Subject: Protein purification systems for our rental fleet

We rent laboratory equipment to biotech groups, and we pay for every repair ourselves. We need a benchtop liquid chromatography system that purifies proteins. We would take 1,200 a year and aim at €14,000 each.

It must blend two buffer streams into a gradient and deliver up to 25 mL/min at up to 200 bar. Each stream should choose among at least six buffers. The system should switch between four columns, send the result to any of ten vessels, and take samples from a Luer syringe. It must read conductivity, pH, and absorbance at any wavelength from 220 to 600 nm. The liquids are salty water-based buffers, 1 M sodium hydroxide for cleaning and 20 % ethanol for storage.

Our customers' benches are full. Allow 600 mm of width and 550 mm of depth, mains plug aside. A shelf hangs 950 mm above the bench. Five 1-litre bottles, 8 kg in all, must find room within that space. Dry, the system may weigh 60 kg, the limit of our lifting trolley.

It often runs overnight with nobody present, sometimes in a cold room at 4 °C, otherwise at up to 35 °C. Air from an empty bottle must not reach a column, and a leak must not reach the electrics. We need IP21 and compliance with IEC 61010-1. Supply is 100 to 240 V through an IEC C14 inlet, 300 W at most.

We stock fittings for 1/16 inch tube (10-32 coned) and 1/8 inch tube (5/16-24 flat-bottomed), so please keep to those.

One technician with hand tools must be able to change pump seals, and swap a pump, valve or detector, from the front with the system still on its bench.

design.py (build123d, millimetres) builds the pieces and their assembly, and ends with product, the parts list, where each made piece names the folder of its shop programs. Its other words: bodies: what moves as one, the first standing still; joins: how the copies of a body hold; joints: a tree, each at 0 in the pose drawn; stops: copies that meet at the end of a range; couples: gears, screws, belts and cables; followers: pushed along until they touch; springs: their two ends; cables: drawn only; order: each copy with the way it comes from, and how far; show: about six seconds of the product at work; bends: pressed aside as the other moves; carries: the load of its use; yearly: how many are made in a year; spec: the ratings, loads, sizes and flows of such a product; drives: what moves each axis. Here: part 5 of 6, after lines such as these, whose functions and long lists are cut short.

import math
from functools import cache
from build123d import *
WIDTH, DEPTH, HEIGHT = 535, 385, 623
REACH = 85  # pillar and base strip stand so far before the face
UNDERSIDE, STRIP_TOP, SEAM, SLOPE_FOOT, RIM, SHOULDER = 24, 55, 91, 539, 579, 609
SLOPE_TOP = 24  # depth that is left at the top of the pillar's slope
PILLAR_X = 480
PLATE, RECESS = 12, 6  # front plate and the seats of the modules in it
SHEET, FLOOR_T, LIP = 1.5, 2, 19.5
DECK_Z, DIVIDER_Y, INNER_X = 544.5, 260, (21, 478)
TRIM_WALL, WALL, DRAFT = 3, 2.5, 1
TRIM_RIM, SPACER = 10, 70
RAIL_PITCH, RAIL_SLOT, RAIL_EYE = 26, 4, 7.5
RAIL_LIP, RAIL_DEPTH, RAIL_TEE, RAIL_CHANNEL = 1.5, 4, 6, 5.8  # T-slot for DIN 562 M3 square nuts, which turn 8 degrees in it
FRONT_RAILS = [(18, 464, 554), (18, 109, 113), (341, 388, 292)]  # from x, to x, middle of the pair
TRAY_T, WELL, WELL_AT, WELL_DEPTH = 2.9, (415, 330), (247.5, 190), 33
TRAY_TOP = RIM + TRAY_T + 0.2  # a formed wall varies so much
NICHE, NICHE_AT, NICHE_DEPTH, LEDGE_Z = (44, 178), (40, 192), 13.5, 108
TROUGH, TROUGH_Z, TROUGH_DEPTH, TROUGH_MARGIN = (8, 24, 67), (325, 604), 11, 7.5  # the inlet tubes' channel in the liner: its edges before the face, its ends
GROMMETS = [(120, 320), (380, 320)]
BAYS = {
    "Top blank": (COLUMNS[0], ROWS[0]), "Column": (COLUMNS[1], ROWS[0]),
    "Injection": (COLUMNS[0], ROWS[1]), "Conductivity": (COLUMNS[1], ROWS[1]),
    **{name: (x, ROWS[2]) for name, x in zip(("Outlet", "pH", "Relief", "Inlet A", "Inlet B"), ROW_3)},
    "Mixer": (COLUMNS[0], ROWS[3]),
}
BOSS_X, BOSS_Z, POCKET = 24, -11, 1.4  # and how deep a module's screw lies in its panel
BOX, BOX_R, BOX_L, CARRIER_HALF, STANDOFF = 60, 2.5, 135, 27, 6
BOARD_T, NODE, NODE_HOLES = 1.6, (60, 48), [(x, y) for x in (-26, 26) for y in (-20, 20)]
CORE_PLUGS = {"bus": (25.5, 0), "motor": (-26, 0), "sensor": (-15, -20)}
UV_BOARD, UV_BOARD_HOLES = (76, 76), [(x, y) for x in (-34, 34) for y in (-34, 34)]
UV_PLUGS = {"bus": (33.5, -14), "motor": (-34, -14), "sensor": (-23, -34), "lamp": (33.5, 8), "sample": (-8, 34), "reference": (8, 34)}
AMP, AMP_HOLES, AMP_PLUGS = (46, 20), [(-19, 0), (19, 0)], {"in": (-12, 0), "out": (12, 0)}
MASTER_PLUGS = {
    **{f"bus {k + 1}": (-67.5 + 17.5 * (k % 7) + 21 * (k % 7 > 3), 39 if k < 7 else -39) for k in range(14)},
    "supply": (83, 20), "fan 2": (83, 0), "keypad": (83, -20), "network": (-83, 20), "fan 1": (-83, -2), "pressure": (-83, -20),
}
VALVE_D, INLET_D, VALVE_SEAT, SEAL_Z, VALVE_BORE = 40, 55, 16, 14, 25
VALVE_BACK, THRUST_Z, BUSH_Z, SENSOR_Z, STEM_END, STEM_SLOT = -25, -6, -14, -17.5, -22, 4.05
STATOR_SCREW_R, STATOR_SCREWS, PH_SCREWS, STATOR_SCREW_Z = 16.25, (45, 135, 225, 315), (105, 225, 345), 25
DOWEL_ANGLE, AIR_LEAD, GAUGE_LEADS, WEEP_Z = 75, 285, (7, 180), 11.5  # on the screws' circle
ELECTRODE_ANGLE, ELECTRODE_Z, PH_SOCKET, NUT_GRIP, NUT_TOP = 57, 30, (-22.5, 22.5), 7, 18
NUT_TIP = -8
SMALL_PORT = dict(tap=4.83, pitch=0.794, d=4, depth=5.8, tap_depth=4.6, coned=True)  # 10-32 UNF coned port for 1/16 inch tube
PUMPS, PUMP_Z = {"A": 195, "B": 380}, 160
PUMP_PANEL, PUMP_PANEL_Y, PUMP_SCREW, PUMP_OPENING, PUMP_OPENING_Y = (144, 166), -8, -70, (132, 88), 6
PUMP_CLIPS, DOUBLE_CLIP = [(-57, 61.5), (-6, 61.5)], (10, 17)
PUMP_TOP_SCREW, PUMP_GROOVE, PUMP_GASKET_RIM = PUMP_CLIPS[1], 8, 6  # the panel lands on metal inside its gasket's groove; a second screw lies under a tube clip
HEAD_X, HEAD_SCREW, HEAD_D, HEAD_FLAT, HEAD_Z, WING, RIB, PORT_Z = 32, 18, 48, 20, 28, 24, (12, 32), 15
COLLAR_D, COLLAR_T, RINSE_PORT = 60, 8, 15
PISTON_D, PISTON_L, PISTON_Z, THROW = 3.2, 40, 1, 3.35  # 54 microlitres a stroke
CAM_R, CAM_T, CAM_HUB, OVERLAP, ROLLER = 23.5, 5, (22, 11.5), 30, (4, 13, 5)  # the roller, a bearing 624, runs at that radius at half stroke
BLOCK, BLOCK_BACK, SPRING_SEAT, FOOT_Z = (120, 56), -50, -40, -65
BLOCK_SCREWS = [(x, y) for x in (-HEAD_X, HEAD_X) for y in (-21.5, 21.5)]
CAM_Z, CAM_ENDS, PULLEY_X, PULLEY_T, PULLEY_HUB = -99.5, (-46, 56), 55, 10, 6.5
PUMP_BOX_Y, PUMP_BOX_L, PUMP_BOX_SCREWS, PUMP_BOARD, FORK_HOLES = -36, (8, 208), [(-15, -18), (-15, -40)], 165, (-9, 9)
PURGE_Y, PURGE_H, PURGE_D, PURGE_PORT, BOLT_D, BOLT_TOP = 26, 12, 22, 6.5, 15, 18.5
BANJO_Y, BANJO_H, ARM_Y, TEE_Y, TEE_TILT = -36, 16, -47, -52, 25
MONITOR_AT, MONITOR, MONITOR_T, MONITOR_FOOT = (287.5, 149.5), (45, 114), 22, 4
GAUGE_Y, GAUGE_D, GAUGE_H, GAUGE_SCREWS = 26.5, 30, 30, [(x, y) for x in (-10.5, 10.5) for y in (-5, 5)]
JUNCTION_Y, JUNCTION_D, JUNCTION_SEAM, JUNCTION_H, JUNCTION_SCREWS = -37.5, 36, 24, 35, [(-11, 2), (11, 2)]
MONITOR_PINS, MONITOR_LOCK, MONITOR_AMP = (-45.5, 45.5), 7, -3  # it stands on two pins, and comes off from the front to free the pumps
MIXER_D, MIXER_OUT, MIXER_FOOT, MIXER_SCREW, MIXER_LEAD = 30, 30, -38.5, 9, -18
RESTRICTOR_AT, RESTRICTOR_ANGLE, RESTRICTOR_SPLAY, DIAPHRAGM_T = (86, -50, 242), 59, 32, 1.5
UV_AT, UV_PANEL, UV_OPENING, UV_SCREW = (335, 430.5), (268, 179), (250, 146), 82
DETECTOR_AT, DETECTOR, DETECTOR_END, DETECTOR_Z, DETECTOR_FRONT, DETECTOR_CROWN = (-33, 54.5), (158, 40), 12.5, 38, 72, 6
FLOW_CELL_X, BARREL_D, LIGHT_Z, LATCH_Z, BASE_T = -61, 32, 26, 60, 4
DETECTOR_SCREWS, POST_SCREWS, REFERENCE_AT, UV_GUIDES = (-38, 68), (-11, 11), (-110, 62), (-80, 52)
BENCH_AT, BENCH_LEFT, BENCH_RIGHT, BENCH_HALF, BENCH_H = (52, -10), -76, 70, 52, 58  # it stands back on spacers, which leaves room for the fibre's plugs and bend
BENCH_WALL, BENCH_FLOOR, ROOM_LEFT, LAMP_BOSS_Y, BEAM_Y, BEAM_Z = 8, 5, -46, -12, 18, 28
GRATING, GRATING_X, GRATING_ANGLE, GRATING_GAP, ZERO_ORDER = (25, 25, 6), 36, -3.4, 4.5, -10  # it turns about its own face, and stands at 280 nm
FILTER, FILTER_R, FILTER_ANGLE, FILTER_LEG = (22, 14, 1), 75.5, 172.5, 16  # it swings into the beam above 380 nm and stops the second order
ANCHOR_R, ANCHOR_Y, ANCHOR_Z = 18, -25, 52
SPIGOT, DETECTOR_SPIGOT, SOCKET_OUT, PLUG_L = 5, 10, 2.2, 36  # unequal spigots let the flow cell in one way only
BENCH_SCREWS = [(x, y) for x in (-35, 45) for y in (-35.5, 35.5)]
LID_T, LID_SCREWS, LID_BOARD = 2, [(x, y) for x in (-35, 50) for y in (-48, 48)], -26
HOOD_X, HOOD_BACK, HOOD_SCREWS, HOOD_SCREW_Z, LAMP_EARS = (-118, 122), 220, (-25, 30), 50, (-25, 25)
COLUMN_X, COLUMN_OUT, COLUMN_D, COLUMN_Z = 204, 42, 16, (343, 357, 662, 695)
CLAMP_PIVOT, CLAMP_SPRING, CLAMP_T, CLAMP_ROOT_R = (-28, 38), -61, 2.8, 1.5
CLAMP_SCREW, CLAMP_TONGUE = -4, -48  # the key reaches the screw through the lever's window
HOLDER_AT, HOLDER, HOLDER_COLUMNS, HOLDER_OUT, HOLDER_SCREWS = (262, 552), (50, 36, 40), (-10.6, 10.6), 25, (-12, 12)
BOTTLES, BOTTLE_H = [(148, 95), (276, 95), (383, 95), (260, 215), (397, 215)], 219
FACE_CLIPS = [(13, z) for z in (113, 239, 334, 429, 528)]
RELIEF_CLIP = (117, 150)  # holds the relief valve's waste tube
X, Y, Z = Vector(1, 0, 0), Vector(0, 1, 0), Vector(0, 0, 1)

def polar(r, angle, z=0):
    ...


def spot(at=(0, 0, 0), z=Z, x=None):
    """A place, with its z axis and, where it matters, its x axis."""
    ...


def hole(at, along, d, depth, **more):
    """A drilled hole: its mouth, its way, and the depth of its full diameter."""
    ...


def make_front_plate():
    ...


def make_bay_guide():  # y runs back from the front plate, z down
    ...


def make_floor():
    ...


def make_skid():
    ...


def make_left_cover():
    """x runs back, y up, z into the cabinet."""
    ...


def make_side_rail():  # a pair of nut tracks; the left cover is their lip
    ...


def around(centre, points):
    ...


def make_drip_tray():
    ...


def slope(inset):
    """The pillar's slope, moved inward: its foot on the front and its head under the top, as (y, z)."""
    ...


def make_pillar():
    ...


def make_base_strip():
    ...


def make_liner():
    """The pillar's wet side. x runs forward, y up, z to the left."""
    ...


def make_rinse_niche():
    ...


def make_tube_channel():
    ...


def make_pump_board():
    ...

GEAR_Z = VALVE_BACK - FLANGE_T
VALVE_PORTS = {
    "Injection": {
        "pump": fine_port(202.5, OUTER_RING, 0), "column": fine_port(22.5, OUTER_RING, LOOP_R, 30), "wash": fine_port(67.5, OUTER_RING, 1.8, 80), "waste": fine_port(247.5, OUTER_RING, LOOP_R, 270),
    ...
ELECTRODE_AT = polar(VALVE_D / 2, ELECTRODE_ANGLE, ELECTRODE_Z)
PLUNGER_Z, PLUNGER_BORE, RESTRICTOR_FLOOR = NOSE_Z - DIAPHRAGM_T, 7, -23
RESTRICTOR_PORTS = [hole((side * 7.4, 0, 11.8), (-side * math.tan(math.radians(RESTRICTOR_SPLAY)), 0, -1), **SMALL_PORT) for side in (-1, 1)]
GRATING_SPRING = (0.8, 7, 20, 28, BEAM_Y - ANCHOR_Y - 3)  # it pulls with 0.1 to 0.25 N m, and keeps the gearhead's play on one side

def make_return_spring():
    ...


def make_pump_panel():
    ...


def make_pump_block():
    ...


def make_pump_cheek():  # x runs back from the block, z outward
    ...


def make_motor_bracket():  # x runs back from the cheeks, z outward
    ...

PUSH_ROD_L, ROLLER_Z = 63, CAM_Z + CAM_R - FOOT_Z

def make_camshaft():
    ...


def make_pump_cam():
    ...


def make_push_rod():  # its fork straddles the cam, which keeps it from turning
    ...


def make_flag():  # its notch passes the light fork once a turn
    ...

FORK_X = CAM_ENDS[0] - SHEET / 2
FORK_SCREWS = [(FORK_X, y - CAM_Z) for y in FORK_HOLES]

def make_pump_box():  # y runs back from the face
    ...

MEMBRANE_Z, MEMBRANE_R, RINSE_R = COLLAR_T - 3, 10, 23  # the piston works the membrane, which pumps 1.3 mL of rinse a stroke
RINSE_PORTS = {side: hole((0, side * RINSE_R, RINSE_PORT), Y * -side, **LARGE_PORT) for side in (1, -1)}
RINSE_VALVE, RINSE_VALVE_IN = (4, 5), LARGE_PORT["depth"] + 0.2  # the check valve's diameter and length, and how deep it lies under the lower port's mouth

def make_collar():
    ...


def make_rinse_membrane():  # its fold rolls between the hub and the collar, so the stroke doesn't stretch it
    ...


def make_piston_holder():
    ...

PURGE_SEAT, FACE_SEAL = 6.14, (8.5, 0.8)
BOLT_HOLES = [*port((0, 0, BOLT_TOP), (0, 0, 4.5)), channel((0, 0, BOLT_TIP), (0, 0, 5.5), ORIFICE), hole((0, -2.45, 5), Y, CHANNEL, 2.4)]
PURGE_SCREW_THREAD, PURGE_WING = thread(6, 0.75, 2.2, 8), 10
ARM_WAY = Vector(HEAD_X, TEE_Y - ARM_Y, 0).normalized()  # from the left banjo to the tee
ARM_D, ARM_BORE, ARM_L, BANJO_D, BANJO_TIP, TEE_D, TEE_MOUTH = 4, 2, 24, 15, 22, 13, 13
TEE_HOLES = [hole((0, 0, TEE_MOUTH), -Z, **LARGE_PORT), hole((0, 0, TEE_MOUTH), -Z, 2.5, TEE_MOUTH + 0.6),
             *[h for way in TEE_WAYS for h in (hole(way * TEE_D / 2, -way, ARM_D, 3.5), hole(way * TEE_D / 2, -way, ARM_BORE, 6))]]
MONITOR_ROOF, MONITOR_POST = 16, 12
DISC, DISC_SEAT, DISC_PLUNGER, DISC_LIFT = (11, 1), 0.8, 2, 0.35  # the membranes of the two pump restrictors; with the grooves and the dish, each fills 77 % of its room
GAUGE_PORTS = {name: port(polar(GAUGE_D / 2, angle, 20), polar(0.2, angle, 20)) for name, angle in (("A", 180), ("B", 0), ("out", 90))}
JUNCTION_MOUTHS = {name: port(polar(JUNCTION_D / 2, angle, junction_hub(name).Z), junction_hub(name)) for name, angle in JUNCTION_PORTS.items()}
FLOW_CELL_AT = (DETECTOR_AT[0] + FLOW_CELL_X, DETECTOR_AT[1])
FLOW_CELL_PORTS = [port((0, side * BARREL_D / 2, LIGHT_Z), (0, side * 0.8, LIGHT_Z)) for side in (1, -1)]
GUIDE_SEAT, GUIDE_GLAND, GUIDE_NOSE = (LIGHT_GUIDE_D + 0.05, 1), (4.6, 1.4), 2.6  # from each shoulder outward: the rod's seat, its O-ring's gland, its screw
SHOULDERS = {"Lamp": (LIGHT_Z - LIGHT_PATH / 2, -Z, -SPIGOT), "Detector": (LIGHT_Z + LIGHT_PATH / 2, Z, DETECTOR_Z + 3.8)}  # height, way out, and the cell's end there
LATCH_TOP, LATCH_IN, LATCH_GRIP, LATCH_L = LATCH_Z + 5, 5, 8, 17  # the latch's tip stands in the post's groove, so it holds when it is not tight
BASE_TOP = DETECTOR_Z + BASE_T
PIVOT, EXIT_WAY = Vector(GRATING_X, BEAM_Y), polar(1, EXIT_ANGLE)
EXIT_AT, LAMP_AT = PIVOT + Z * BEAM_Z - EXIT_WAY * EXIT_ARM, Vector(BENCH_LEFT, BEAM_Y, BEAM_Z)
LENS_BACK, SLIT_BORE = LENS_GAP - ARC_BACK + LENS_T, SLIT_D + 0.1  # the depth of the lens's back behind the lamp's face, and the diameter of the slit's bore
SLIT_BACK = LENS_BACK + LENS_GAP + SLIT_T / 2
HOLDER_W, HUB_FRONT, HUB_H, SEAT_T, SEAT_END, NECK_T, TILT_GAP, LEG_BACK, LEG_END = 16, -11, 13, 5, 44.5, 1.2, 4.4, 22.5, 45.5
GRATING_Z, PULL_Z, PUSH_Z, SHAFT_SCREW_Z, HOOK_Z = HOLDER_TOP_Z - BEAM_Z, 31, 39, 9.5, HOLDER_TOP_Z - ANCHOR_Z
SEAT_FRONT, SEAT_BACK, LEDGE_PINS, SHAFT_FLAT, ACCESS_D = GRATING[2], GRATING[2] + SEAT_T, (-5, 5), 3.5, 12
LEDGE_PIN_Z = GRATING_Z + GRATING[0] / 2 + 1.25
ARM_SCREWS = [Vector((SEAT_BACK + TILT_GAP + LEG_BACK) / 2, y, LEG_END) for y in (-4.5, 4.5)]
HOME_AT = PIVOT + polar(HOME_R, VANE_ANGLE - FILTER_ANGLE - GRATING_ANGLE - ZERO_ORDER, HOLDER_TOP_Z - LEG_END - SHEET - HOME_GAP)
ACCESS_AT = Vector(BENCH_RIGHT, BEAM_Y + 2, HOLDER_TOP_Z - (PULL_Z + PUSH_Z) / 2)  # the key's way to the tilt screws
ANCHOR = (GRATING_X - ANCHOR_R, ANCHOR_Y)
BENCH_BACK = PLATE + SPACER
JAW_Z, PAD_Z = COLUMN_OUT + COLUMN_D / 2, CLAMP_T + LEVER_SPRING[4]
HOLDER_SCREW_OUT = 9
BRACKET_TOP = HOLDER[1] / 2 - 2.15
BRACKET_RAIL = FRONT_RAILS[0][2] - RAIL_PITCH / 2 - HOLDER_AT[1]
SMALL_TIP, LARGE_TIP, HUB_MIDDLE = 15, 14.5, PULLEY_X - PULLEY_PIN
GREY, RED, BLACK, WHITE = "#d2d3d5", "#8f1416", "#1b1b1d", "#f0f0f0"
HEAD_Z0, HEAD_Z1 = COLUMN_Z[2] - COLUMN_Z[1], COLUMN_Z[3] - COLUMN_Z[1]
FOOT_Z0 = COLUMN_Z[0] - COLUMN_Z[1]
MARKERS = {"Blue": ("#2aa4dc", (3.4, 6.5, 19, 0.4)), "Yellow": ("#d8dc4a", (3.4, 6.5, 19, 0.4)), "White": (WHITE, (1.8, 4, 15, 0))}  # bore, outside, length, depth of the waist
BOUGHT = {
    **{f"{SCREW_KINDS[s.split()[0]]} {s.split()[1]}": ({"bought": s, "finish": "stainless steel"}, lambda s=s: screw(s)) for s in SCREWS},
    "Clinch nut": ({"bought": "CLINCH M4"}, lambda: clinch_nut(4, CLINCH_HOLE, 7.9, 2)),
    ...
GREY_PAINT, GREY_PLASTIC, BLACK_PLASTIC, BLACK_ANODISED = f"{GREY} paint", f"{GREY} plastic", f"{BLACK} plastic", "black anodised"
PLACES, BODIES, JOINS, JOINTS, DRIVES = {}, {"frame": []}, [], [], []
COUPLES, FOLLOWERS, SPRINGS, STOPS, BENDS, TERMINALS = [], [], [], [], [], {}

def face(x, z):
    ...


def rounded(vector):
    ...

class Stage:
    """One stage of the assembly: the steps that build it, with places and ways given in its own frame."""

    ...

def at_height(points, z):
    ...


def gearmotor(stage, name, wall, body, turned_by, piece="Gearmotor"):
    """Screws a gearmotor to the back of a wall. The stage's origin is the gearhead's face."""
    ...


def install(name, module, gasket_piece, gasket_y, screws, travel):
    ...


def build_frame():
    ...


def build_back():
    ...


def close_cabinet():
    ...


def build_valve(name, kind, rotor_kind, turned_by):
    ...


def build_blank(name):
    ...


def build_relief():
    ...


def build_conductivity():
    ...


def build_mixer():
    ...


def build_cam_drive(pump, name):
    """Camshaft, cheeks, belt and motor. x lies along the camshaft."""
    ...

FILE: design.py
def build_pump(name):
    pump, sides = Stage(face(PUMPS[name], PUMP_Z)), (-HEAD_X, HEAD_X)
    pistons, rollers = [f"Piston {name}{k}" for k in (1, 2)], []
    guide = pump.put("Pump block")
    pump.put("Rod bush", *[Pos(x, 0, -21) for x in sides], travel=20, join=(guide, "press"))
    pump.put("Rod bush", *[Pos(x, 0, SPRING_SEAT) for x in sides], way=-Z, travel=25, join=(guide, "press"))
    for x, body in zip(sides, pistons):
        spring = pump.put("Return spring", Pos(x, 0, FOOT_Z), way=-Z, travel=15)
        SPRINGS.append({"copy": spring, "from": ["frame", rounded(pump.at(x, 0, SPRING_SEAT))], "to": [body, rounded(pump.at(x, 0, FOOT_Z))]})
        rod = pump.aside(Pos(x, 0, FOOT_Z))
        rod_copy = rod.put("Push rod", body=body)
        rollers.append(rod.put("Cam roller", spot((-ROLLER[2] / 2, 0, ROLLER_Z), X), way=Y, travel=15, body=body))
        JOINS.append([rod.put("Roller pin", spot((-6, 0, ROLLER_Z), X), way=X, travel=13, body=body, join=(rod_copy, "press")), rollers[-1], "press"])
        pump.take(body, rod, -Z, 120)
        pump.joint(body, "slide", (x, 0, -25), Z, range=[-THROW, THROW])
    for body, roller, cam in zip(pistons, rollers, build_cam_drive(pump, name)):
        FOLLOWERS.append({"joint": body, "between": [roller, cam], "toward": -1})
    box = pump.aside(spot((0, PUMP_BOX_Y, 0), Y))
    box_copy = box.put("Pump box")
    box.put("Small clinch nut", *[spot((x, y, 0), -Z) for x, y in FORK_SCREWS], way=-Z, travel=5, join=(box_copy, "press"))
    box.put("Light fork", Pos(FORK_X, -CAM_Z, SHEET), travel=10)
    box.screws("Button screw M3x5", at_height(FORK_SCREWS, SHEET + 2))
    box.terminal(f"Pump {name} fork", (FORK_X - 4, -CAM_Z, SHEET + 14), Z)
    box.inside(spot((STANDOFF - SHEET - BLOCK[0] / 2, PUMP_BOARD, -PUMP_BOX_Y), X, Y)).board(f"Pump {name}", "Pump board", NODE_HOLES, CORE_PLUGS, box_copy, BLOCK[0] + 5)
    pump.take(f"pump {name} box", box, -Y, 75)
    for side in (-1, 1):
        pump.screws("Button screw M3x8", [(side * (BLOCK[0] / 2 + SHEET), y, z) for y, z in PUMP_BOX_SCREWS], X * side)
    panel_copy = pump.put("Pump panel", travel=50)
    pump.screws("Countersunk screw M4x12", at_height(BLOCK_SCREWS, 0))
    for k, x in enumerate(sides):
        label, end = f"{name}{k + 1}", pump.inside(Pos(x, 0))
        piston = end.aside()
        holder = piston.put("Piston holder", body=pistons[k])
        piston.put("Piston", Pos(0, 0, PISTON_Z), travel=16, body=pistons[k], join=(holder, "glue"))
        end.steps += [{"group": f"piston {label}", "steps": piston.steps}, {"put": [f"@piston {label}"], "path": [rounded(end.way(Y) * 8.7), rounded(end.way(Z) * 15)]}]
        end.put("Collar", travel=55)
        membrane = end.put("Rinse membrane", Pos(0, 0, MEMBRANE_Z), travel=40)
        BENDS.extend([membrane, clamp] for clamp in (holder, end.put("Membrane nut", travel=40, body=pistons[k])))
        housing = end.put("Rinse housing", travel=40)
        end.put("Rinse check valve", spot((0, RINSE_VALVE_IN - RINSE_R, RINSE_PORT), -Y), way=-Y, travel=15, join=(housing, "press"))
        for where, side in (("top", 1), ("bottom", -1)):
            end.connect(f"rinse {label} {where}", RINSE_PORTS[side])
        head = end.aside(Pos(0, 0, HEAD_Z))
        head.put("Pump head")
        head.put("Piston seal", Pos(0, 0, 4), way=-Z, travel=10)
        head.put("Backing ring", Pos(0, 0, 2), way=-Z, travel=8)
        end.take(f"head {label}", head, Z, 20)
        end.screws("Cap screw M4x60", [(u, 0, HEAD_Z + WING - 4) for u in (-HEAD_SCREW, HEAD_SCREW)])
        ports = end.inside(Pos(0, 0, HEAD_Z + PORT_Z))
        ports.put("Inlet check valve", spot((0, -HEAD_FLAT, 0), -Y), way=-Y, travel=12)
        ports.put("Outlet check valve", spot((0, HEAD_FLAT, 0), Y), way=Y, travel=12)
        purge = ports.inside(spot((0, PURGE_Y, 0), Y))
        purge.put("Purge seal", Pos(0, 0, FACE_SEAL[1] / 2), travel=5)
        purge.put("Purge body", travel=9)
        purge.put("Purge seal", Pos(0, 0, PURGE_H - FACE_SEAL[1] / 2), travel=5)
        purge.put("Purge bolt", travel=20)
        purge.connect(f"head {label}", BOLT_HOLES[0])
        seat = (0, PURGE_Y + PURGE_PORT, PURGE_D / 2 - PURGE_SEAT)
        wing = ports.put("Purge screw", Pos(seat), travel=9, body=f"Purge {label}")
        ports.joint(f"Purge {label}", "screw", seat, Z, pitch=PURGE_SCREW_THREAD["pitch"], range=[0, 3600], comes_out=True)
        STOPS.append({"joint": f"Purge {label}", "at": 0, "between": [wing, f"Purge body-{len(PLACES['Purge body'])}"]})
    manifold = pump.aside(Pos(0, 0, HEAD_Z + PORT_Z))
    tee = manifold.inside(Pos(0, TEE_Y) * Rot(-TEE_TILT, 0, 0))
    tee_copy = tee.put("Inlet tee")
    tee.connect(f"pump {name} in", TEE_HOLES[0])
    for side in (-1, 1):
        out = Vector(side * ARM_WAY.X, -ARM_WAY.Y)
        arm = manifold.put("Inlet arm", spot(Y * TEE_Y + out * (TEE_D / 2 - 3.5), out), way=out, travel=6, join=(tee_copy, "weld"))  # socket fusion
        manifold.put("Banjo", spot((side * HEAD_X, BANJO_Y, 0), Y, X * -side), way=out, travel=6, join=(arm, "weld"))
    for y, way in ((BANJO_Y - FACE_SEAL[1] / 2, Y), (BANJO_Y - BANJO_H + FACE_SEAL[1] / 2, -Y)):
        manifold.put("Purge seal", *[spot((x, y, 0), Y) for x in sides], way=way, travel=5)
    pump.take(f"manifold {name}", manifold, -Y, 20)
    pump.put("Banjo screw", *[spot((x, BANJO_Y - BANJO_H, HEAD_Z + PORT_Z), Y) for x in sides], way=-Y, travel=24)
    bay = install(f"pump {name}", pump, "Pump gasket", PUMP_PANEL_Y, [PUMP_SCREW], 220)
    bay.screws("Countersunk screw M4x12", [(*PUMP_TOP_SCREW, 0)])
    bay.put("Double tube clip", *[Pos(p) for p in PUMP_CLIPS], travel=5, join=(panel_copy, "glue"))


def build_monitor():
    monitor = Stage(face(*MONITOR_AT))
    base = monitor.put("Monitor base")
    monitor.inside(spot((0, MONITOR_AMP, MONITOR_POST), -Z, -Y)).board("pressure", "Amplifier board", AMP_HOLES, AMP_PLUGS)
    gauge, junction = monitor.inside(Pos(0, GAUGE_Y, MONITOR_T)), monitor.inside(Pos(0, JUNCTION_Y, MONITOR_T))
    head = gauge.aside()
    head.put("Gauge head")
    head.put("Pressure transducer", way=-Z, travel=16)
    head.terminal("transducer", (0, 0, -5), -Z)
    gauge.take("gauge head", head, Z, 10)
    gauge.screws("Cap screw M2.5x30", at_height(GAUGE_SCREWS, GAUGE_H - 4))
    stack = [("Junction membrane", -DISC_SEAT), ("Junction plunger", DISC[1] - DISC_SEAT), ("Junction spring", DISC[1] - DISC_SEAT + DISC_PLUNGER)]
    for piece, z in stack[::-1]:
        junction.put(piece, spot((0, 0, -z), -Z), travel=12)
    junction.put("Junction", travel=10)
    for piece, z in stack:
        junction.put(piece, Pos(0, 0, JUNCTION_SEAM + z), travel=10)
    junction.put("Junction cap", travel=12)
    junction.screws("Cap screw M3x35", at_height(JUNCTION_SCREWS, JUNCTION_H - 6))
    for stage, prefix, mouths in ((gauge, "gauge", GAUGE_PORTS), (junction, "junction", JUNCTION_MOUTHS)):
        for name, holes in mouths.items():
            stage.connect(f"{prefix} {name}", holes[0])
    bay = CABINET.inside(monitor.frame)
    bay.take("pressure monitor", monitor, Z, 80)
    for y in MONITOR_PINS:
        bay.screws("Set screw M3x6", [(0, math.copysign(abs(y) + 8.5, y), MONITOR_LOCK)], Y * y / abs(y), locked_in=base)


def fibre_socket(stage, name, mouth, out, holder, piece="Fibre socket"):
    """Screwed in to its focus, and held there by thread locker; then the fibre's plug is screwed on."""
    socket_stage = stage.inside(spot(mouth + out * SOCKET_OUT, out))
    socket_stage.put(piece, travel=12, join=(holder, "glue"))
    socket_stage.put("Fibre plug", travel=8)
    socket_stage.terminal(name, (0, 0, PLUG_L))


def build_uv():
    uv = Stage(face(*UV_AT))
    panel_copy = uv.put("UV panel")
    fibre_socket(uv, "light guide", Vector(*FLOW_CELL_AT, -PLATE), -Z, panel_copy)
    fibre_socket(uv, "reference fibre", Vector(*REFERENCE_AT, -PLATE), -Z, panel_copy, "Reference photodiode")
    uv.terminal("reference diode", (REFERENCE_AT[0], REFERENCE_AT[1] - 5, -PLATE - 6), -Y)
    front = uv.inside(Pos(DETECTOR_AT))
    front.put("Detector post", travel=12)
    front.screws("Button screw M4x20", [(x, 0, -PLATE) for x in POST_SCREWS], -Z)
    uv.put("Spacer", *[Pos(x, y, -BENCH_BACK) for x, y in around(BENCH_AT, BENCH_SCREWS)], way=-Z, travel=8)
    bench = uv.inside(spot((*BENCH_AT, -BENCH_BACK), -Z))
    housing = bench.put("Optical bench", travel=10)
    bench.screws("Button screw M4x12", at_height(BENCH_SCREWS, BENCH_FLOOR))
    fibre_socket(bench, "fibre socket", EXIT_AT, -EXIT_WAY, housing)
    lamp = bench.inside(spot(LAMP_AT, -X, Z))
    lamp.put("Entrance slit", Pos(0, 0, -SLIT_BACK), travel=30, join=(housing, "glue"))
    lamp.put("Condenser", Pos(0, 0, -LENS_BACK), travel=14, join=(housing, "glue"))
    lamp.put("Xenon lamp", travel=10)
    lamp.screws("Button screw M3x8", [(0, y, 4) for y in LAMP_EARS])
    lamp.terminal("lamp", (21, 0, 80), X)
    lid = bench.aside(Pos(0, 0, BENCH_H))
    lid_copy = lid.put("Bench lid")
    lid.inside(spot((LID_BOARD, 0, STANDOFF), Z, -X)).board("UV", "UV board", UV_BOARD_HOLES, UV_PLUGS, lid_copy)
    post = lid.aside(spot((*ANCHOR, 0), -Z))  # its head keeps the spring's loop on
    post.put("Button screw M3x16", Pos(0, 0, BENCH_H - ANCHOR_Z + GRATING_SPRING[1] / 2 + 0.2))
    post.put("Small nut", way=-Z, travel=10)
    lid.take("spring post", post, -Z, 10)
    lid.put("Small nut", Pos(*ANCHOR, LID_T), travel=8)
    pivot = lid.inside(spot((GRATING_X, BEAM_Y, LID_T), -Z))
    gearmotor(pivot, "UV", LID_T, "Grating", GRATING_ANGLE, "Grating motor")
    table = pivot.inside(Pos(0, 0, GRATING_GAP) * Rot(0, 0, GRATING_ANGLE))
    mount = table.aside()
    holder = mount.put("Grating holder", body="Grating")
    mount.put("Valve pin", *[spot((SEAT_FRONT - 2.5, y, LEDGE_PIN_Z), X) for y in LEDGE_PINS], way=-X, travel=8, body="Grating", join=(holder, "press"))  # the grating stands on them
    mount.screws("Button screw M3x16", [(LEG_BACK, 0, PULL_Z)], X, "Grating")
    mount.screws("Set screw M3x10", [(SEAT_BACK + 10, 0, PUSH_Z)], X, "Grating")
    mount.put("Grating", spot((SEAT_FRONT, 0, GRATING_Z), -X), way=-X, travel=8, body="Grating", join=(holder, "glue"))
    table.take("grating", mount, Z, 16)
    table.screws("Set screw M3x6", [(-SHAFT_FLAT - 6, 0, SHAFT_SCREW_Z)], -X, "Grating", holder)
    arm = table.inside(Pos(0, 0, LEG_END) * Rot(0, 0, FILTER_ANGLE))
    arm_copy = arm.put("Filter arm", travel=30, body="Grating")
    table.screws("Button screw M3x6", [p + Z * SHEET for p in ARM_SCREWS], Z, "Grating", holder)
    arm.put("Order filter", spot((FILTER_R, 0, GRATING_Z - LEG_END), X, Y), way=X, travel=5, body="Grating", join=(arm_copy, "glue"))
    hook = table.at(-ANCHOR_R, 0, HOOK_Z)
    table.screws("Button screw M3x16", [(-ANCHOR_R - 3, 0, HOOK_Z)], -X, "Grating", holder)
    post = lid.at(*ANCHOR, ANCHOR_Z - BENCH_H)
    pull = (hook - post).normalized()
    spring = lid.put("Grating spring", lid.frame.inverse() * spot(post + pull * 1.5, pull), way=-X, travel=15)
    SPRINGS.append({"copy": spring, "from": ["frame", rounded(post + pull * 1.5)], "to": ["Grating", rounded(post + pull * (1.5 + GRATING_SPRING[4]))]})
    pivot.joint("Grating", "hinge", (0, 0, -3), Z, range=[ZERO_ORDER - 3, 16])  # from past the home edge to 700 nm
    bench.take("bench lid", lid, Z, 58)
    bench.put("Home sensor", spot(HOME_AT, -Z), way=-Z, travel=12, join=(housing, "glue"))  # thread locker
    bench.terminal("home sensor", HOME_AT - Z * 12, -Z)
    bench.screws("Button screw M3x8", at_height(LID_SCREWS, BENCH_H + LID_T))
    bench.put("Bench plug", spot(ACCESS_AT, X), way=X, travel=7, join=(housing, "press"))
    uv.put("UV hood", Pos(0, BENCH_AT[1], -HOOD_BACK), way=-Z, travel=HOOD_BACK)
    for side in (-1, 1):
        bench.screws("Button screw M3x8", [(x, side * (BENCH_HALF + SHEET), HOOD_SCREW_Z) for x in HOOD_SCREWS], Y * side)
    cell = uv.aside(Pos(FLOW_CELL_AT))
    cell.put("Flow cell")
    for end, (shoulder, out, _) in SHOULDERS.items():
        window = cell.inside(spot(Z * shoulder, out))
        window.put("Guide seal", Pos(0, 0, GUIDE_SEAT[1] + GUIDE_GLAND[1] / 2), travel=30)
        window.put(f"{end} light guide", travel=32)
        window.put(f"{end} guide screw", travel=30)
    for name, mouth in zip(("UV in", "UV out"), FLOW_CELL_PORTS):
        cell.connect(name, mouth[0])
    uv.take("flow cell", cell, Z, 12)
    detector = front.aside()
    base = detector.put("Detector base")
    detector.put("Photodiode", Pos(FLOW_CELL_X, 0, BASE_TOP), travel=5, join=(base, "glue"))
    detector.terminal("photodiode", (FLOW_CELL_X + 7.5, 0, BASE_TOP + 3), X)
    detector.put("Detector cover", travel=30)
    detector.screws("Tapping screw 2.9x9.5", [(x, 0, DETECTOR_Z) for x in DETECTOR_SCREWS], -Z)
    front.take("detector", detector, Z, 30)
    front.put("Detector latch", spot((0, -LATCH_IN, LATCH_Z), -Y), way=-Y, travel=17)
    install("UV", uv, "UV gasket", 0, (-UV_SCREW, UV_SCREW), HOOD_BACK + 8)


def rail_nuts(stage, points):
    """Square nuts go in at the rail's right eye and slide to their places."""
    for x, y in points:
        slide = FRONT_RAILS[0][1] - stage.at(x, y, 0).X
        stage.put("Rail nut", Pos(x, y, -RAIL_LIP - 1.8), path=[[round(slide, 2), 0, 0], [0, -8, 0]])


def build_holders(plate, niche):
    clamp = CABINET.inside(face(COLUMN_X, FRONT_RAILS[0][2] + RAIL_PITCH / 2))
    rail_nuts(clamp, [(CLAMP_SCREW, 0)])
    body = clamp.put("Clamp body", travel=10)
    clamp.screws("Button screw M3x8", [(CLAMP_SCREW, 0, CLAMP_T)])
    column = CABINET.inside(Pos(COLUMN_X, -COLUMN_OUT, COLUMN_Z[1]))
    ends = {"column top": (Z * (HEAD_Z1 + 5), Z), "column bottom": (Z * (FOOT_Z0 - 4), -Z)}
    tube, *_ = column.unit(("Column tube", Location()), ("Column head", Location()), ("Column foot", Location()), *[("Column fitting", spot(*end)) for end in ends.values()], way=-Y, travel=60)
    for name, (at, out) in ends.items():
        column.terminal(name, at + out * SMALL_TIP, out)
    spring = clamp.put("Lever spring", Pos(CLAMP_SPRING, 0, CLAMP_T), travel=10)
    lever = clamp.put("Clamp lever", travel=20, body="Column clamp")
    clamp.put("Lever pin", spot((CLAMP_PIVOT[0], -9, CLAMP_PIVOT[1]), Y), way=Y, travel=20, join=(body, "press"))
    clamp.joint("Column clamp", "hinge", (CLAMP_PIVOT[0], 0, CLAMP_PIVOT[1]), -Y, range=[0, 20], holds_by=[lever, tube])
    SPRINGS.append({"copy": spring, "from": ["frame", rounded(clamp.at(CLAMP_SPRING, 0, CLAMP_T))], "to": ["Column clamp", rounded(clamp.at(CLAMP_SPRING, 0, PAD_Z))]})

    holder = CABINET.inside(face(*HOLDER_AT))
    rail_nuts(holder, [(x, BRACKET_RAIL) for x in HOLDER_SCREWS])
    bracket = holder.aside()
    bracket_copy = bracket.put("Holder bracket")
    bracket.put("Small clinch nut", spot((0, BRACKET_TOP - SHEET, HOLDER_SCREW_OUT), -Y), way=-Y, travel=5, join=(bracket_copy, "press"))
    holder.take("holder bracket", bracket, Z, 10)
    holder.screws("Button screw M3x5", [(x, BRACKET_RAIL, SHEET) for x in HOLDER_SCREWS])
    shell = holder.put("Column holder", travel=20)
    holder.screws("Button screw M3x6", [(0, HOLDER[1] / 2 - 0.07, HOLDER_SCREW_OUT)], Y)
    for x in HOLDER_COLUMNS:
        place = spot((x, 2.36 - HOLDER[1] / 2, HOLDER_OUT), Y)
        JOINS.append([holder.unit(*[(f"Short column{part}", place) for part in ("", " cap", " plug")], way=Y)[0], shell, "rests"])
    CABINET.put("Tube clip", *[face(*p) * Rot(0, 0, 90) for p in [*FACE_CLIPS, RELIEF_CLIP]], way=-Y, travel=5, join=(plate, "glue"))
    rinse = CABINET.inside(Pos(PILLAR_X - 4, -NICHE_AT[0], LEDGE_Z))
    clip = rinse.put("Rinse clip", Pos(0, 0, 85), way=-X, travel=20, join=(niche, "glue"))
    JOINS.append([rinse.unit(("Rinse tube", Location()), ("Rinse tube cap", Location()), way=-X, travel=25)[0], clip, "clamp"])
    for name, y in (("rinse feed", -2.5), ("rinse return", 2.5)):
        rinse.terminal(name, (0, y, 8))


def build_restrictor():
    body = "Restrictor"
    restrictor = Stage(spot(RESTRICTOR_AT, polar(1, RESTRICTOR_ANGLE).rotate(Axis.X, 90), X))
    restrictor.put("Restrictor cap", body=body)
    restrictor.put("Restrictor spring", Pos(0, 0, RESTRICTOR_FLOOR), travel=25, body=body)
    restrictor.put("Restrictor plunger", travel=25, body=body)
    restrictor.put("Restrictor membrane", Pos(0, 0, PLUNGER_Z), travel=12, body=body)
    restrictor.put("Restrictor head", travel=10, body=body)
    for name, mouth in zip(("restrictor out", "restrictor in"), RESTRICTOR_PORTS):
        restrictor.connect(name, mouth, body)
    restrictor.joint(body, "hinge", (0, 0, 24), X, range=[-5, 5], slack=True)  # it hangs on its two stiff tubes
    CABINET.take("restrictor", restrictor, -Y, 40)


def fit_valve_heads(valves):
    used = {
        "Injection": ("pump", "column", "wash", "waste", "loop empty", "loop fill"), "Outlet": ("in", "out 1", "out 2", "out 3", "out 4", "out 6"),
        "Column": ("in", "out", "1A", "1B", "2A", "2B", "3A", "3B", "4B", "5B"), "pH": ("in", "calibrate", "to restrictor", "from restrictor", "out"),
        "Inlet A": VALVE_PORTS["Inlet"], "Inlet B": VALVE_PORTS["Inlet"],
    }
    for name, ports in used.items():
        for label in ports:
            valves[name].connect(f"{name} {label}", VALVE_PORTS[name.split()[0]][label][0])
    mouth = VALVE_PORTS["Injection"]["syringe"][0]
    valves["Injection"].put("Luer adapter", spot(mouth["at"], -mouth["along"]), way=-mouth["along"], travel=10)
    for label in ("4A", "5A"):
        mouth = VALVE_PORTS["Column"][label][0]
        column = valves["Column"].inside(spot(mouth["at"], -mouth["along"]))
        column.unit(("Small column", Location()), ("Small column cap", Location()), travel=10)
        column.connect(f"Column {label}", hole((0, 0, 50), -Z, **SMALL_PORT))
    probe = valves["pH"].inside(spot(ELECTRODE_AT, polar(1, ELECTRODE_ANGLE)))
    sleeve = probe.aside()
    electrode = sleeve.put("pH electrode")
    sleeve.put("Electrode nut", way=-Z, travel=35)
    sleeve.put("Electrode ring", Pos(0, 0, NUT_TIP), way=-Z, travel=10, join=(electrode, "snap"))
    sleeve.put("Electrode seal", Pos(0, 0, NUT_TIP - 1.8), way=-Z, travel=12, join=(electrode, "press"))  # stretched over it
    probe.take("pH electrode", sleeve, Z, 18)
    probe.terminal("pH electrode", (0, 0, 68))


CABINET = Stage()
PLATE_COPY, NICHE_COPY = build_frame()
for label in PUMPS:
    build_pump(label)
build_monitor()
build_back()
build_uv()
VALVES = {
    "Injection": build_valve("Injection", "Injection", "Injection", 30), "Column": build_valve("Column", "Column", "Column", 60),
    "Outlet": build_valve("Outlet", "Outlet", "Selector", 247.5), "pH": build_valve("pH", "pH", "pH", 270),
    "Inlet A": build_valve("Inlet A", "Inlet", "Selector", 202.5), "Inlet B": build_valve("Inlet B", "Inlet", "Selector", 202.5),
}
build_conductivity()
build_mixer()
build_blank("Top blank")
build_relief()
TRAY_COPY = close_cabinet()
fit_valve_heads(VALVES)
build_holders(PLATE_COPY, NICHE_COPY)
build_restrictor()
TRAY_FLOOR = TRAY_TOP - WELL_DEPTH
for x, y in BOTTLES:
    bottle, _ = CABINET.unit(("Bottle", Pos(x, y, TRAY_FLOOR)), ("Bottle cap", Pos(x, y, TRAY_FLOOR + BOTTLE_H - 3)), travel=80)
    JOINS.append([bottle, TRAY_COPY, "rests"])


# ======================================================================== Tubing and wiring
GREEN, ORANGE, CLEAR_TUBE, SHEATH, EARTH_WIRE = "#1f8a5f plastic", "#c8692f plastic", "#d9dcf0 plastic", "#55585c plastic", "#9fbf2f plastic"
RED_WIRE, WHITE_WIRE, WIRE_PITCH = "#c0281e plastic", f"{WHITE} plastic", 1.5
CABLES, SLACK = [], 115


def lead(d, finish, start, *rest):
    """A tube or cable from one terminal to another. A point between is (x, y, z), or that and its direction."""
    *between, end = rest
    (first_body, first, out), (last_body, last, back) = TERMINALS[start], TERMINALS[end]
    between = [p if isinstance(p, tuple) and len(p) == 2 else (p, None) for p in between]
    points = [first, *[Vector(p) for p, _ in between], last]
    through = [[first_body, rounded(first), rounded(out)]]
    for (_, way), before, here, after in zip(between, points, points[1:], points[2:]):
        way = Vector(way) if way is not None else (here - before).normalized() + (after - here).normalized()
        through.append(["frame", rounded(here), rounded(way.normalized())])
    CABLES.append({"d": d, "finish": finish, "through": [*through, [last_body, rounded(last), rounded(-back)]]})


def twin(d, apart, *way):
    """Out and back side by side: two wires, or a stepper's two twisted pairs. apart: the way from one to the other."""
    lead(d, RED_WIRE, *way)
    middle = CABLES.pop()
    for side, finish in ((1, middle["finish"]), (-1, BLACK_PLASTIC)):
        CABLES.append({"d": d, "finish": finish, "through": [[body, rounded(Vector(p) + apart * side * d / 2), v] for body, p, v in middle["through"]]})


def triple(d, flat, *way):
    """A sensor's three wires side by side: 5 V, ground and signal. flat: the way that their row faces."""
    lead(d, BLACK_PLASTIC, *way)
    middle = CABLES[-1]["through"]
    for side, finish in ((1, RED_WIRE), (-1, WHITE_WIRE)):
        CABLES.append({"d": d, "finish": finish, "through": [[body, rounded(Vector(p) + flat.cross(Vector(v)).normalized() * side * WIRE_PITCH), v] for body, p, v in middle]})


def beyond(name, distance, toward=False):
    """A point straight out from a terminal."""
    _, point, out = TERMINALS[name]
    return point + out * distance, -out if toward else out


def marker(colour, at, way):
    """Puts a marker sleeve on a tube, and gives the tube's way through it."""
    at, way, half = Vector(at), Vector(way).normalized(), MARKERS[colour][1][2] / 2
    CABINET.put(f"{colour} marker", spot(at, way), way=-Y, travel=30)
    return (at - way * half, way), (at + way * half, way)

def capillaries():
    """1/16 inch PEEK tube: green up to the injection valve, orange after it."""
    green = lambda *way: lead(1.6, GREEN, *way)
    orange = lambda *way: lead(1.6, ORANGE, *way)
    green("head A1", (172, -38, 234), (187, -27, 212), (191, -24, 160), (193, -24, 100), (218, -28, 75), *marker("White", (252, -32, 78), (1, 0, 0.35)), "junction A 1")
    green("head A2", (217, -40, 236), (203, -28, 212), (199, -24, 160), (201, -24, 100), (222, -34, 71), *marker("White", (255, -33, 60), X), (279, -32, 66), "junction A 2")
    green("head B1", (360, -40, 238), (377, -33, 214), (384, -25, 160), (387, -24, 100), *marker("White", (368, -32, 79), (-1, 0, -0.3)), (338, -42, 80), "junction B 2")
    green("head B2", (397, -36, 236), (378, -24, 212), (376, -22, 160), (374, -21, 100), (359, -22, 71), *marker("White", (330, -34, 60), (-1, -0.3, 0)), (303, -43, 66), "junction B 1")
    green("junction A out", *marker("White", (255.5, -49, 144), (-1, -1, 1)), (246, -63, 157), (245, -66, 170), (250, -52, 178), "gauge A")
    green("junction B out", *marker("White", (320, -56, 144), (1, -0.8, 1)), (329, -66, 157), (330, -66, 170), (325, -52, 178), "gauge B")
    green("gauge out", (277, -36, 229), (255, -26, 238), *marker("White", (224, -16, 237), (-1, 0.2, -0.1)), *marker("White", (194, -11, 233), (-1, 0.1, -0.15)), (138, -7, 225), (109, -14, 205), (101, -22, 160), (93, -28, 122), (73, -30, 110), (55, -30, 123), "mixer in")
    green("mixer out", (47, -40, 250), (36, -48, 272), (20, -48, 305), (10, -44, 342), (12, -40, 364), "Injection pump")
    orange("Injection column", (94, -40, 412), (93, -44, 445), (103, -52, 470), "Column in")
    orange("Injection loop fill", (58, -68, 418), (74, -72, 414), (86, -68, 398), "Injection loop empty")  # the sample loop
    orange("Column 2A", (168, -46, 540), (181, -62, 600), (193, -66, 680), (198, -58, 722), "column top")
    orange("column bottom", (195, -48, 303), (179, -56, 320), (160, -54, 372), (146, -50, 420), (135, -42, 434), "Column 2B")
    orange("Column out", (186, -44, 483), (200, -24, 498), (214, -22, 518), (230, -26, 528), "UV in")
    orange("UV out", (231, -26, 431), (210, -24, 423), (182, -18, 431), (157, -14, 440), "cell in")
    orange("cell out", (149, -12, 325), (161, -11, 303), "relief in")
    orange("relief out", (198, -13, 250), (175, -19, 241), (155, -21, 244), "pH in")
    orange("pH to restrictor", (115, -32, 248), (114, -48, 256), (112, -51, 270), "restrictor in")
    orange("restrictor out", (83, -44, 279), (88, -30, 278), "pH from restrictor")
    orange("pH out", (88, -36, 296), (78, -50, 312), (64, -54, 322), "Outlet in")
    orange("Column 4A", (113, -70, 547), (117, -80, 530), (140, -66, 476), (160, -50, 440), (161, -40, 440), "Column 4B")
    orange("Column 5A", (74, -70, 507), (84, -78, 497), (140, -60, 473), (178, -52, 462), (184, -42, 462), "Column 5B")


def inlet_tubes():
    """1/8 inch FEP tube: from the bottles down the liner's channel to the inlet valves, and on to the pumps."""
    clear = lambda *way: lead(3.2, CLEAR_TUBE, *way)
    feeds = [  # valve, port, bottle, and the place of the tube's marker
        ("A", 1, 0, (302, -64, 277)), ("A", 2, 0, (302, -70, 292)), ("A", 3, 1, (304, -58, 329)), ("A", 4, 1, (329, -52, 335)), ("A", 7, 3, (319, -76, 308)), ("A", 5, 3, (351, -58, 309)), ("A", 6, 1, (351, -56, 290)),
        ("B", 1, 2, (409, -68, 285)), ("B", 2, 2, (422, -76, 301)), ("B", 3, 4, (441, -57, 336)), ("B", 4, 4, None), ("B", 7, 2, (441, -68, 315)), ("B", 5, 4, (456, -62, 311)),
    ]
    for k, (valve, number, bottle, tag) in enumerate(feeds):
        name, (x, y), row, layer = f"Inlet {valve} in {number}", BOTTLES[bottle], 4 - k // 3, k % 3
        mouth = Vector(x, y, TRAY_FLOOR + BOTTLE_H) + polar(4, 120 * sum(b == bottle for _, _, b, _ in feeds[:k]))
        TERMINALS[f"bottle {k}"] = ("frame", Vector(mouth.X, mouth.Y, TRAY_FLOOR + 8), Z)
        _, tip, out = TERMINALS[name]
        lift = 64 + 3.5 * (k % 7)
        colour, way = ("Blue", (1, 0, 0.2)) if valve == "A" else ("Yellow", (1, 0, 0.2 if number == 3 else 0.75))
        over = marker(colour, tag, way) if tag else [tip + Vector(12, -8, 12)]
        across = [(405, -lift, 326 + 2 * k), (446, -64 - 1.5 * k, 327 + 2 * k)] if valve == "A" else [(447, -77, 302 + 9 * number)] if number < 3 else []
        crest, side, depth = 800 + (13 * k) % 36, PILLAR_X + SHEET + 1.8 + 3.5 * layer, 3.5 + 3.5 * row - TROUGH[2]
        up = Vector(0, REACH - SLOPE_TOP, HEIGHT - SLOPE_FOOT).normalized()
        bend = Vector(side, -TROUGH[2], slope(TRIM_RIM + TROUGH_MARGIN)[0][0]) + up.cross(X) * (3.5 + 3.5 * row)
        leave = bend + up * (80 + 3 * layer - 3 * row)
        channel = [((PILLAR_X - 10, depth - 2 * (valve == "A"), 333 + k), X + Z / 4 + Y / 4 * (valve == "A")), ((side, depth, 372), Z), ((side, depth, 512), Z), (bend + up * 20, up), (bend + up * (62 + 2 * layer - 3 * row), up),
                   (Vector(PILLAR_X - 6, leave.Y, leave.Z), up - 1.6 * X)]
        arch = [(mouth.X + 0.62 * (PILLAR_X - mouth.X), 0.6 * y, 0.5 * (crest + 700))] if PILLAR_X - x > 150 else [(PILLAR_X - 18, 0.3 * y, 740)]
        clear(name, *over, *across, *channel, (PILLAR_X - 26, leave.Y + 14, leave.Z + 32), *arch,
              (mouth.X + min(0.2 * (PILLAR_X - mouth.X), 50) + 8, 0.85 * y, crest), (mouth, -Z), f"bottle {k}")
    clear("Inlet A out", (282, -28, 222), (263, -46, 200), (258, -72, 160), (245, -84, 125), (212, -88, 126), "pump A in")
    clear("Inlet B out", (426, -46, 218), (415, -80, 178), (396, -92, 146), (382, -84, 130), "pump B in")
    rinse = lambda *way: lead(3.2, CLEAR_TUBE, *way)
    level, tube = -RINSE_PORT, (PILLAR_X - 4, -NICHE_AT[0])
    rinse("rinse feed", ((tube[0], tube[1] - 2.5, 234), Z), (462, -36, 256), (440, -40, 240), (400, -16, 219), (324, -6, 219), (200, -6, 219), (136, -6, 218), (108, -10, 190), (107, -12, 130), (135, level, 98), beyond("rinse A1 bottom", 3, True), "rinse A1 bottom")
    for a, b, x in (("A1", "A2", PUMPS["A"]), ("B1", "B2", PUMPS["B"])):
        rinse(f"rinse {a} top", beyond(f"rinse {a} top", 3), (x - 16, level, 214), ((x, level + 3, 185), -Z), ((x, level + 3, 135), -Z), (x + 16, level, 105), beyond(f"rinse {b} bottom", 3, True), f"rinse {b} bottom")
    rinse("rinse A2 top", beyond("rinse A2 top", 3), (243, level, 214), ((259, level + 3, 185), -Z), ((259, level + 3, 110), -Z), (290, -10, 72), (332, level, 88), beyond("rinse B1 bottom", 3, True), "rinse B1 bottom")
    rinse("rinse B2 top", beyond("rinse B2 top", 3), (436, -14, 228), (452, -28, 250), (468, -36, 252), ((tube[0], tube[1] + 2.5, 234), -Z), "rinse return")


def waste_tubes():
    """1/16 inch ETFE tube: down the clips and over the base strip, where the drawing of it ends."""
    ways = {"Injection wash": [(60, -40, 434), (40, -22, 446), (17, -8, 443)], "Injection waste": [(30, -30, 347), (18, -10, 350)], "Outlet out 6": [(30, -30, 251), (18, -10, 254)]}
    for k, (name, way) in enumerate(ways.items()):
        x, y = FACE_CLIPS[0][0] + 1.4 - 1.8 * k, -4.8
        clips = [((x, y, z + dz), -Z) for _, z in FACE_CLIPS[::-1] if z < way[-1][2] for dz in (4, -4)]
        TERMINALS[f"waste {k}"] = ("frame", Vector(12 - 4 * k, -REACH - 2, STRIP_TOP - 12), Z)
        lead(1.6, CLEAR_TUBE, name, *way, *clips, (x - 2, -25, 72), ((12 - 4 * k, 10 - REACH, STRIP_TOP + 2), -Y), f"waste {k}")
    x, z = RELIEF_CLIP  # the relief valve's tube runs above pump A, and down beside it
    TERMINALS["relief end"] = ("frame", Vector(x, -REACH - 2, STRIP_TOP - 12), Z)
    lead(1.6, CLEAR_TUBE, "relief waste", (225, -8, 251), (212, -5, 240.5), ((180, -4, 239.5), -X), ((140, -4, 239.5), -X), ((x, -3, 215), -Z), ((x, -3, z + 4), -Z), ((x, -3, z - 4), -Z), ((x, -3, 108), -Z),
         (x, -25, 72), ((x, 10 - REACH, STRIP_TOP + 2), -Y), "relief end")


def wiring():
    seats = [[Vector(), *[polar(5.5, 360 * k / 7) for k in range(7)]] for _ in GROMMETS]

    def master(name):
        return beyond(f"master {name}", 14, True), f"master {name}"

    def to_master(d, start, *way, name):
        """It hangs in a loop, long enough to draw its module out, and passes the grommet next to its plug."""
        last = Vector(way[-1][0] if isinstance(way[-1], tuple) else way[-1])
        side = int(MASTER_PLUGS[name][0] > 0)
        seat = Vector(GROMMETS[side]) + seats[side].pop()
        x, z, y = (last.X + seat.X) / 2, max(min(last.Z, seat.Y) - SLACK, 2 * UNDERSIDE), 240 - 2 * len(seats[side])
        rise = (seat.X, y, seat.Y - 30), Z
        through = [rise, *[((seat.X, DIVIDER_Y + v, seat.Y), Y) for v in (-4, 12)]]
        lead(d, SHEATH, start, *way, ((x, y, z), (seat.X - last.X, 10, 0)), *through, *master(name))

    def bus(start, *way, plug):
        to_master(4, start, *way, name=f"bus {plug}")

    for name, plug in (("Injection", 2), ("Column", 3), ("Conductivity", 4), ("Outlet", 8), ("pH", 9), ("Mixer", 10), ("Inlet A", 12), ("Inlet B", 14)):
        x, y, z = TERMINALS[f"{name} bus"][1]
        bus(f"{name} bus", ((x, y + 16, z + 16), Y), ((x, 180, z + 16), Y), plug=plug)
    for name, stage in VALVES.items():
        twin(2, X, f"{name} coils", beyond(f"{name} motor", 18, True), f"{name} motor")
        lead(1.5, SHEATH, f"{name} angle", (stage.at(25.2, 25.2, SENSOR_Z - 6), Y), (stage.at(25.2, 25.2, -92), Y), beyond(f"{name} sensor", 18, True), f"{name} sensor")
        left_corner = lambda plug: [(stage.at(-23.5, 23.5, GEAR_Z), Y), (stage.at(-23.5, 23.5, -115), Y), beyond(f"{name} {plug}", 18, True), f"{name} {plug}"]

        def through_housing(start, angle, plug):
            """Down a lead hole, and round the housing's room in a loop that lets the stator be lifted."""
            down = [(stage.at(polar(STATOR_SCREW_R, angle, z)), Y) for z in (VALVE_SEAT, BUSH_Z - 1)]
            loop = [stage.at(polar(14, angle + ((135 - angle) % 360 - 360) * k / 5, SENSOR_Z - 3.5 + k / 2)) for k in range(1, 5)] if angle != GAUGE_LEADS[1] else []
            lead(1, SHEATH, start, *down, *loop, *[(stage.at(polar(r, 135, SENSOR_Z)), stage.way(polar(1, 135))) for r in (17.5, 28.5)], *left_corner(plug))

        if name.startswith("Inlet"):
            through_housing(f"{name} air", AIR_LEAD, "analogue 1")
        if name == "Column":
            through_housing("gauge after", GAUGE_LEADS[0], "analogue 1")
            through_housing("gauge before", GAUGE_LEADS[1], "analogue 2")
        if name == "pH":
            lead(1.8, SHEATH, "pH socket back", *left_corner("electrometer"))
    lead(2.5, "black rubber", "pH electrode", (188, -30, 372), (178, -33, 381), (158, -38, 368), (134, -38, 343), (115, -28, 318), "pH socket")
    for name in ("electrode 1", "electrode 2", "thermistor"):
        lead(1, SHEATH, name, beyond(name, 25), beyond("Conductivity cell", 14, True), "Conductivity cell")
    at = Stage(face(*BAYS["Mixer"])).at
    twin(1.2, X, "Mixer coils", (at(0, MIXER_LEAD, -WALL), Y), at(0, -11, -7.5), (at(0, -6, BOSS_Z - SHEET), Y), at(-8, -2, -50), beyond("Mixer stirrer", 10, True), "Mixer stirrer")
    for (name, x), plug in zip(PUMPS.items(), (11, 13)):
        at = Stage(face(x, PUMP_Z)).at
        twin(2.4, Y, f"Pump {name} coils", (at(-11, 44, -162), (-1, 0, 1)), (at(-24, 40, -146), (-1, -0.6, 0.6)), (at(-34, 18, -139.5), -Z), f"Pump {name} motor")
        triple(1.2, Z - Y / 5, f"Pump {name} fork", at(-52, -15, -108), at(-52, -20, -131), at(-41, -20, -149), f"Pump {name} sensor")
        bus(f"Pump {name} bus", (at(-36, 0, -213), Y), plug=plug)
    at = Stage(face(*UV_AT)).at
    bus("UV bus", beyond("UV bus", 14), (at(-40, -20, -183), -X), (at(-115, -5, -188), -X), at(-140, -20, -205), plug=6)
    twin(2, Z, "lamp", (at(-96, -24, -152), X), at(-40, -4, -167), beyond("UV lamp", 12, True), "UV lamp")
    twin(2, Z, "UV coils", at(79, -16, -215.5), at(62, -18, -210), beyond("UV motor", 30, True), "UV motor")
    triple(1.2, Z, "home sensor", (at(18, 6, -62), -X), at(-24, 7, -72), (at(-31, 7, -105), Y), (at(-31, 7, -145), Y), at(5, -32, -174), beyond("UV sensor", 12, True), "UV sensor")
    for name in ("light guide", "reference fibre"):  # the Y bundle forks in its common plug, and each leg makes one wide quarter turn
        (_, start, out), (_, end, back) = TERMINALS["fibre socket"], TERMINALS[name]
        rise = back * (end - start).dot(back)
        run = end - start - rise
        lead(3, "#e08a1e plastic", "fibre socket", (start + run * math.sqrt(0.5) + rise * (1 - math.sqrt(0.5)), run + rise), name)
    lead(1.8, SHEATH, "reference diode", at(-102, 30, -30), at(-56, 14, -68), (at(-40, 12, -110), Y), (at(-36, 12, -145), Y), at(0, 18, -168), beyond("UV reference", 8, True), "UV reference")
    lead(1.8, SHEATH, "photodiode", at(-70, 54.5, 52), at(-50, 54.5, 65), (at(-38, 54.5, 67.6), X), (at(-33, 54.5, 62), Y), (at(-33, 54.5, -14), Y), at(-34, 32, -55), (at(-33, 17, -105), Y), (at(-31, 17, -145), Y),
         at(8, 28, -174), beyond("UV sample", 10, True), "UV sample")
    at = Stage(face(*MONITOR_AT)).at
    lead(1, SHEATH, "transducer", beyond("transducer", 8), (at(0, 20, 2.5), -Z), "pressure in")
    to_master(2.5, "pressure out", beyond("pressure out", 205), name="pressure")
    to_master(3, "keypad", beyond("keypad", 220), name="keypad")
    twin(3, Z, "supply 24 V", (430, 300, 395), (400, 318, 330), *master("supply"))
    # Every lead to the rear cover hangs in a loop, so that the cover can be stood 250 mm off. The earth wires are the last to go taut.
    twin(1.4, X, "fan 2", (352, 362, 300), ((335, 350, 180), -X), (320, 325, 240), *master("fan 2"))
    twin(1.4, X, "fan 1", (212, 362, 300), ((195, 350, 180), -X), (178, 325, 240), *master("fan 1"))
    lead(4, SHEATH, "network", (82, 338, 165), ((70, 315, 95), -Y), (75, 290, 180), (105, 280, 280), *master("network"))
    lead(4, SHEATH, "socket 1", (108, 345, 200), ((135, 335, 70), X), (165, 320, 190), *master("bus 1"))
    lead(4, SHEATH, "socket 2", (125, 352, 240), (180, 345, 120), ((240, 335, 85), X), (295, 320, 190), *master("bus 7"))
    lead(7, "black rubber", "inlet", (453, 326, 118), ((475, 298, 88), X - Y), (497, 285, 150), ((480, 285, 420), Z), "supply mains")
    lead(2.8, EARTH_WIRE, "inlet earth", (435, 330, 135), (425, 320, 230), ((408, 315, 265), -X), (395, 310, 220), (400, 310, 70), beyond("main earth", 15, True), "main earth")
    lead(2.8, EARTH_WIRE, "rear bond", (392, 368, 230), ((360, 355, 290), -X), (325, 342, 220), (302, 335, 70), beyond("floor bond", 15, True), "floor bond")


def flow(valve, source, drain, bar, shut, turned_by=0):
    """Buffer through a valve, from one connector to another."""
    mouth = lambda label: rounded(beyond(f"{valve} {label}", -1)[0])
    return {"of": "water", "bar": bar, "in": mouth(source), "out": mouth(drain), "open": {f"{valve} valve": turned_by}, "shut": {f"{valve} valve": shut}, "bore": 0.5}


FLOWS = [flow("Inlet A", "in 1", "out", 1, 22.5), flow("Injection", "pump", "column", 200, 50), flow("Injection", "pump", "wash", 200, 0, 50),
         flow("Injection", "loop fill", "column", 200, 50, -75), flow("Column", "in", "2A", 200, 60), flow("Column", "2B", "out", 200, 60),
         flow("pH", "from restrictor", "out", 5, -22.5), flow("Outlet", "in", "out 6", 20, -22.5)]
capillaries()
inlet_tubes()
waste_tubes()
wiring()


def copies(piece, shape):
    return [place * shape for place in PLACES[piece]]


if __name__ == "__main__":
    assembly = Compound(children=[
        *copies("Floor", make_floor()),  # Floor
        *copies("Foot nut", BOUGHT["Foot nut"][1]()),  # Foot nut
        *copies("Clinch nut", BOUGHT["Clinch nut"][1]()),  # Clinch nut
        *copies("Skid", make_skid()),  # Skid
        *copies("Button screw M4x6", BOUGHT["Button screw M4x6"][1]()),  # Button screw M4x6
        *copies("Foot", BOUGHT["Foot"][1]()),  # Foot
        *copies("Earth stud", BOUGHT["Earth stud"][1]()),  # Earth stud
        *copies("Toothed washer", BOUGHT["Toothed washer"][1]()),  # Toothed washer
        *copies("Ring lug", BOUGHT["Ring lug"][1]()),  # Ring lug
        *copies("Button screw M4x10", BOUGHT["Button screw M4x10"][1]()),  # Button screw M4x10
        *copies("Lock nut", BOUGHT["Lock nut"][1]()),  # Lock nut
        *copies("Front plate", make_front_plate()),  # Front plate
        *copies("Plate bush", BOUGHT["Plate bush"][1]()),  # Plate bush
        *copies("Button screw M4x8", BOUGHT["Button screw M4x8"][1]()),  # Button screw M4x8
        *copies("Left cover", make_left_cover()),  # Left cover
        *copies("Rail stud", BOUGHT["Rail stud"][1]()),  # Rail stud
        *copies("Side rail", make_side_rail()),  # Side rail
        *copies("Base strip", make_base_strip()),  # Base strip
        *copies("Insert", BOUGHT["Insert"][1]()),  # Insert
        *copies("Spacer", BOUGHT["Spacer"][1]()),  # Spacer
        *copies("Button screw M4x20", BOUGHT["Button screw M4x20"][1]()),  # Button screw M4x20
        *copies("Drip tray", make_drip_tray()),  # Drip tray
        *copies("Liner", make_liner()),  # Liner
        *copies("Rinse niche", make_rinse_niche()),  # Rinse niche
        *copies("Tube channel", make_tube_channel()),  # Tube channel
        *copies("Pillar", make_pillar()),  # Pillar
        *copies("Keypad", BOUGHT["Keypad"][1]()),  # Keypad
        *copies("Key", BOUGHT["Key"][1]()),  # Key
        *copies("Light bar", BOUGHT["Light bar"][1]()),  # Light bar
        *copies("Monitor pin", BOUGHT["Monitor pin"][1]()),  # Monitor pin
        *copies("Bay guide", make_bay_guide()),  # Bay guide
        *copies("Pump block", make_pump_block()),  # Pump block
        *copies("Rod bush", BOUGHT["Rod bush"][1]()),  # Rod bush
        *copies("Return spring", make_return_spring()),  # Return spring
        *copies("Push rod", make_push_rod()),  # Push rod
        *copies("Cam roller", BOUGHT["Cam roller"][1]()),  # Cam roller
        *copies("Roller pin", BOUGHT["Roller pin"][1]()),  # Roller pin
        *copies("Camshaft", make_camshaft()),  # Camshaft
        *copies("Pump cheek", make_pump_cheek()),  # Pump cheek
        *copies("Shaft bearing outer", BOUGHT["Shaft bearing outer"][1]()),  # Shaft bearing outer
        *copies("Shaft bearing inner", BOUGHT["Shaft bearing inner"][1]()),  # Shaft bearing inner
        *copies("Cam spacer", BOUGHT["Cam spacer"][1]()),  # Cam spacer
        *copies("Pump cam", make_pump_cam()),  # Pump cam
        *copies("Shim", BOUGHT["Shim"][1]()),  # Shim
        *copies("Cam pin", BOUGHT["Cam pin"][1]()),  # Cam pin
        *copies("Flag", make_flag()),  # Flag
        *copies("Button screw M3x6", BOUGHT["Button screw M3x6"][1]()),  # Button screw M3x6
        *copies("Cam pulley", BOUGHT["Cam pulley"][1]()),  # Cam pulley
        *copies("Motor bracket", make_motor_bracket()),  # Motor bracket
        *copies("Pump motor", BOUGHT["Pump motor"][1]()),  # Pump motor
        *copies("Pump motor shaft", BOUGHT["Pump motor shaft"][1]()),  # Pump motor shaft
        *copies("Motor pulley", BOUGHT["Motor pulley"][1]()),  # Motor pulley
        *copies("Set screw M3x6", BOUGHT["Set screw M3x6"][1]()),  # Set screw M3x6
        *copies("Cap screw M4x16", BOUGHT["Cap screw M4x16"][1]()),  # Cap screw M4x16
        *copies("Belt", BOUGHT["Belt"][1]()),  # Belt
        *copies("Cap screw M4x50", BOUGHT["Cap screw M4x50"][1]()),  # Cap screw M4x50
        *copies("Pump box", make_pump_box()),  # Pump box
        *copies("Small clinch nut", BOUGHT["Small clinch nut"][1]()),  # Small clinch nut
        *copies("Light fork", BOUGHT["Light fork"][1]()),  # Light fork
        *copies("Button screw M3x5", BOUGHT["Button screw M3x5"][1]()),  # Button screw M3x5
        *copies("Standoff", BOUGHT["Standoff"][1]()),  # Standoff
        *copies("Pump board", make_pump_board()),  # Pump board
        *copies("Button screw M3x8", BOUGHT["Button screw M3x8"][1]()),  # Button screw M3x8
        *copies("Pump panel", make_pump_panel()),  # Pump panel
        *copies("Countersunk screw M4x12", BOUGHT["Countersunk screw M4x12"][1]()),  # Countersunk screw M4x12
        *copies("Tube clip", BOUGHT["Tube clip"][1]()),  # Tube clip
        *copies("Piston holder", make_piston_holder()),  # Piston holder
        *copies("Piston", BOUGHT["Piston"][1]()),  # Piston
        *copies("Collar", make_collar()),  # Collar
        *copies("Rinse membrane", make_rinse_membrane()),  # Rinse membrane
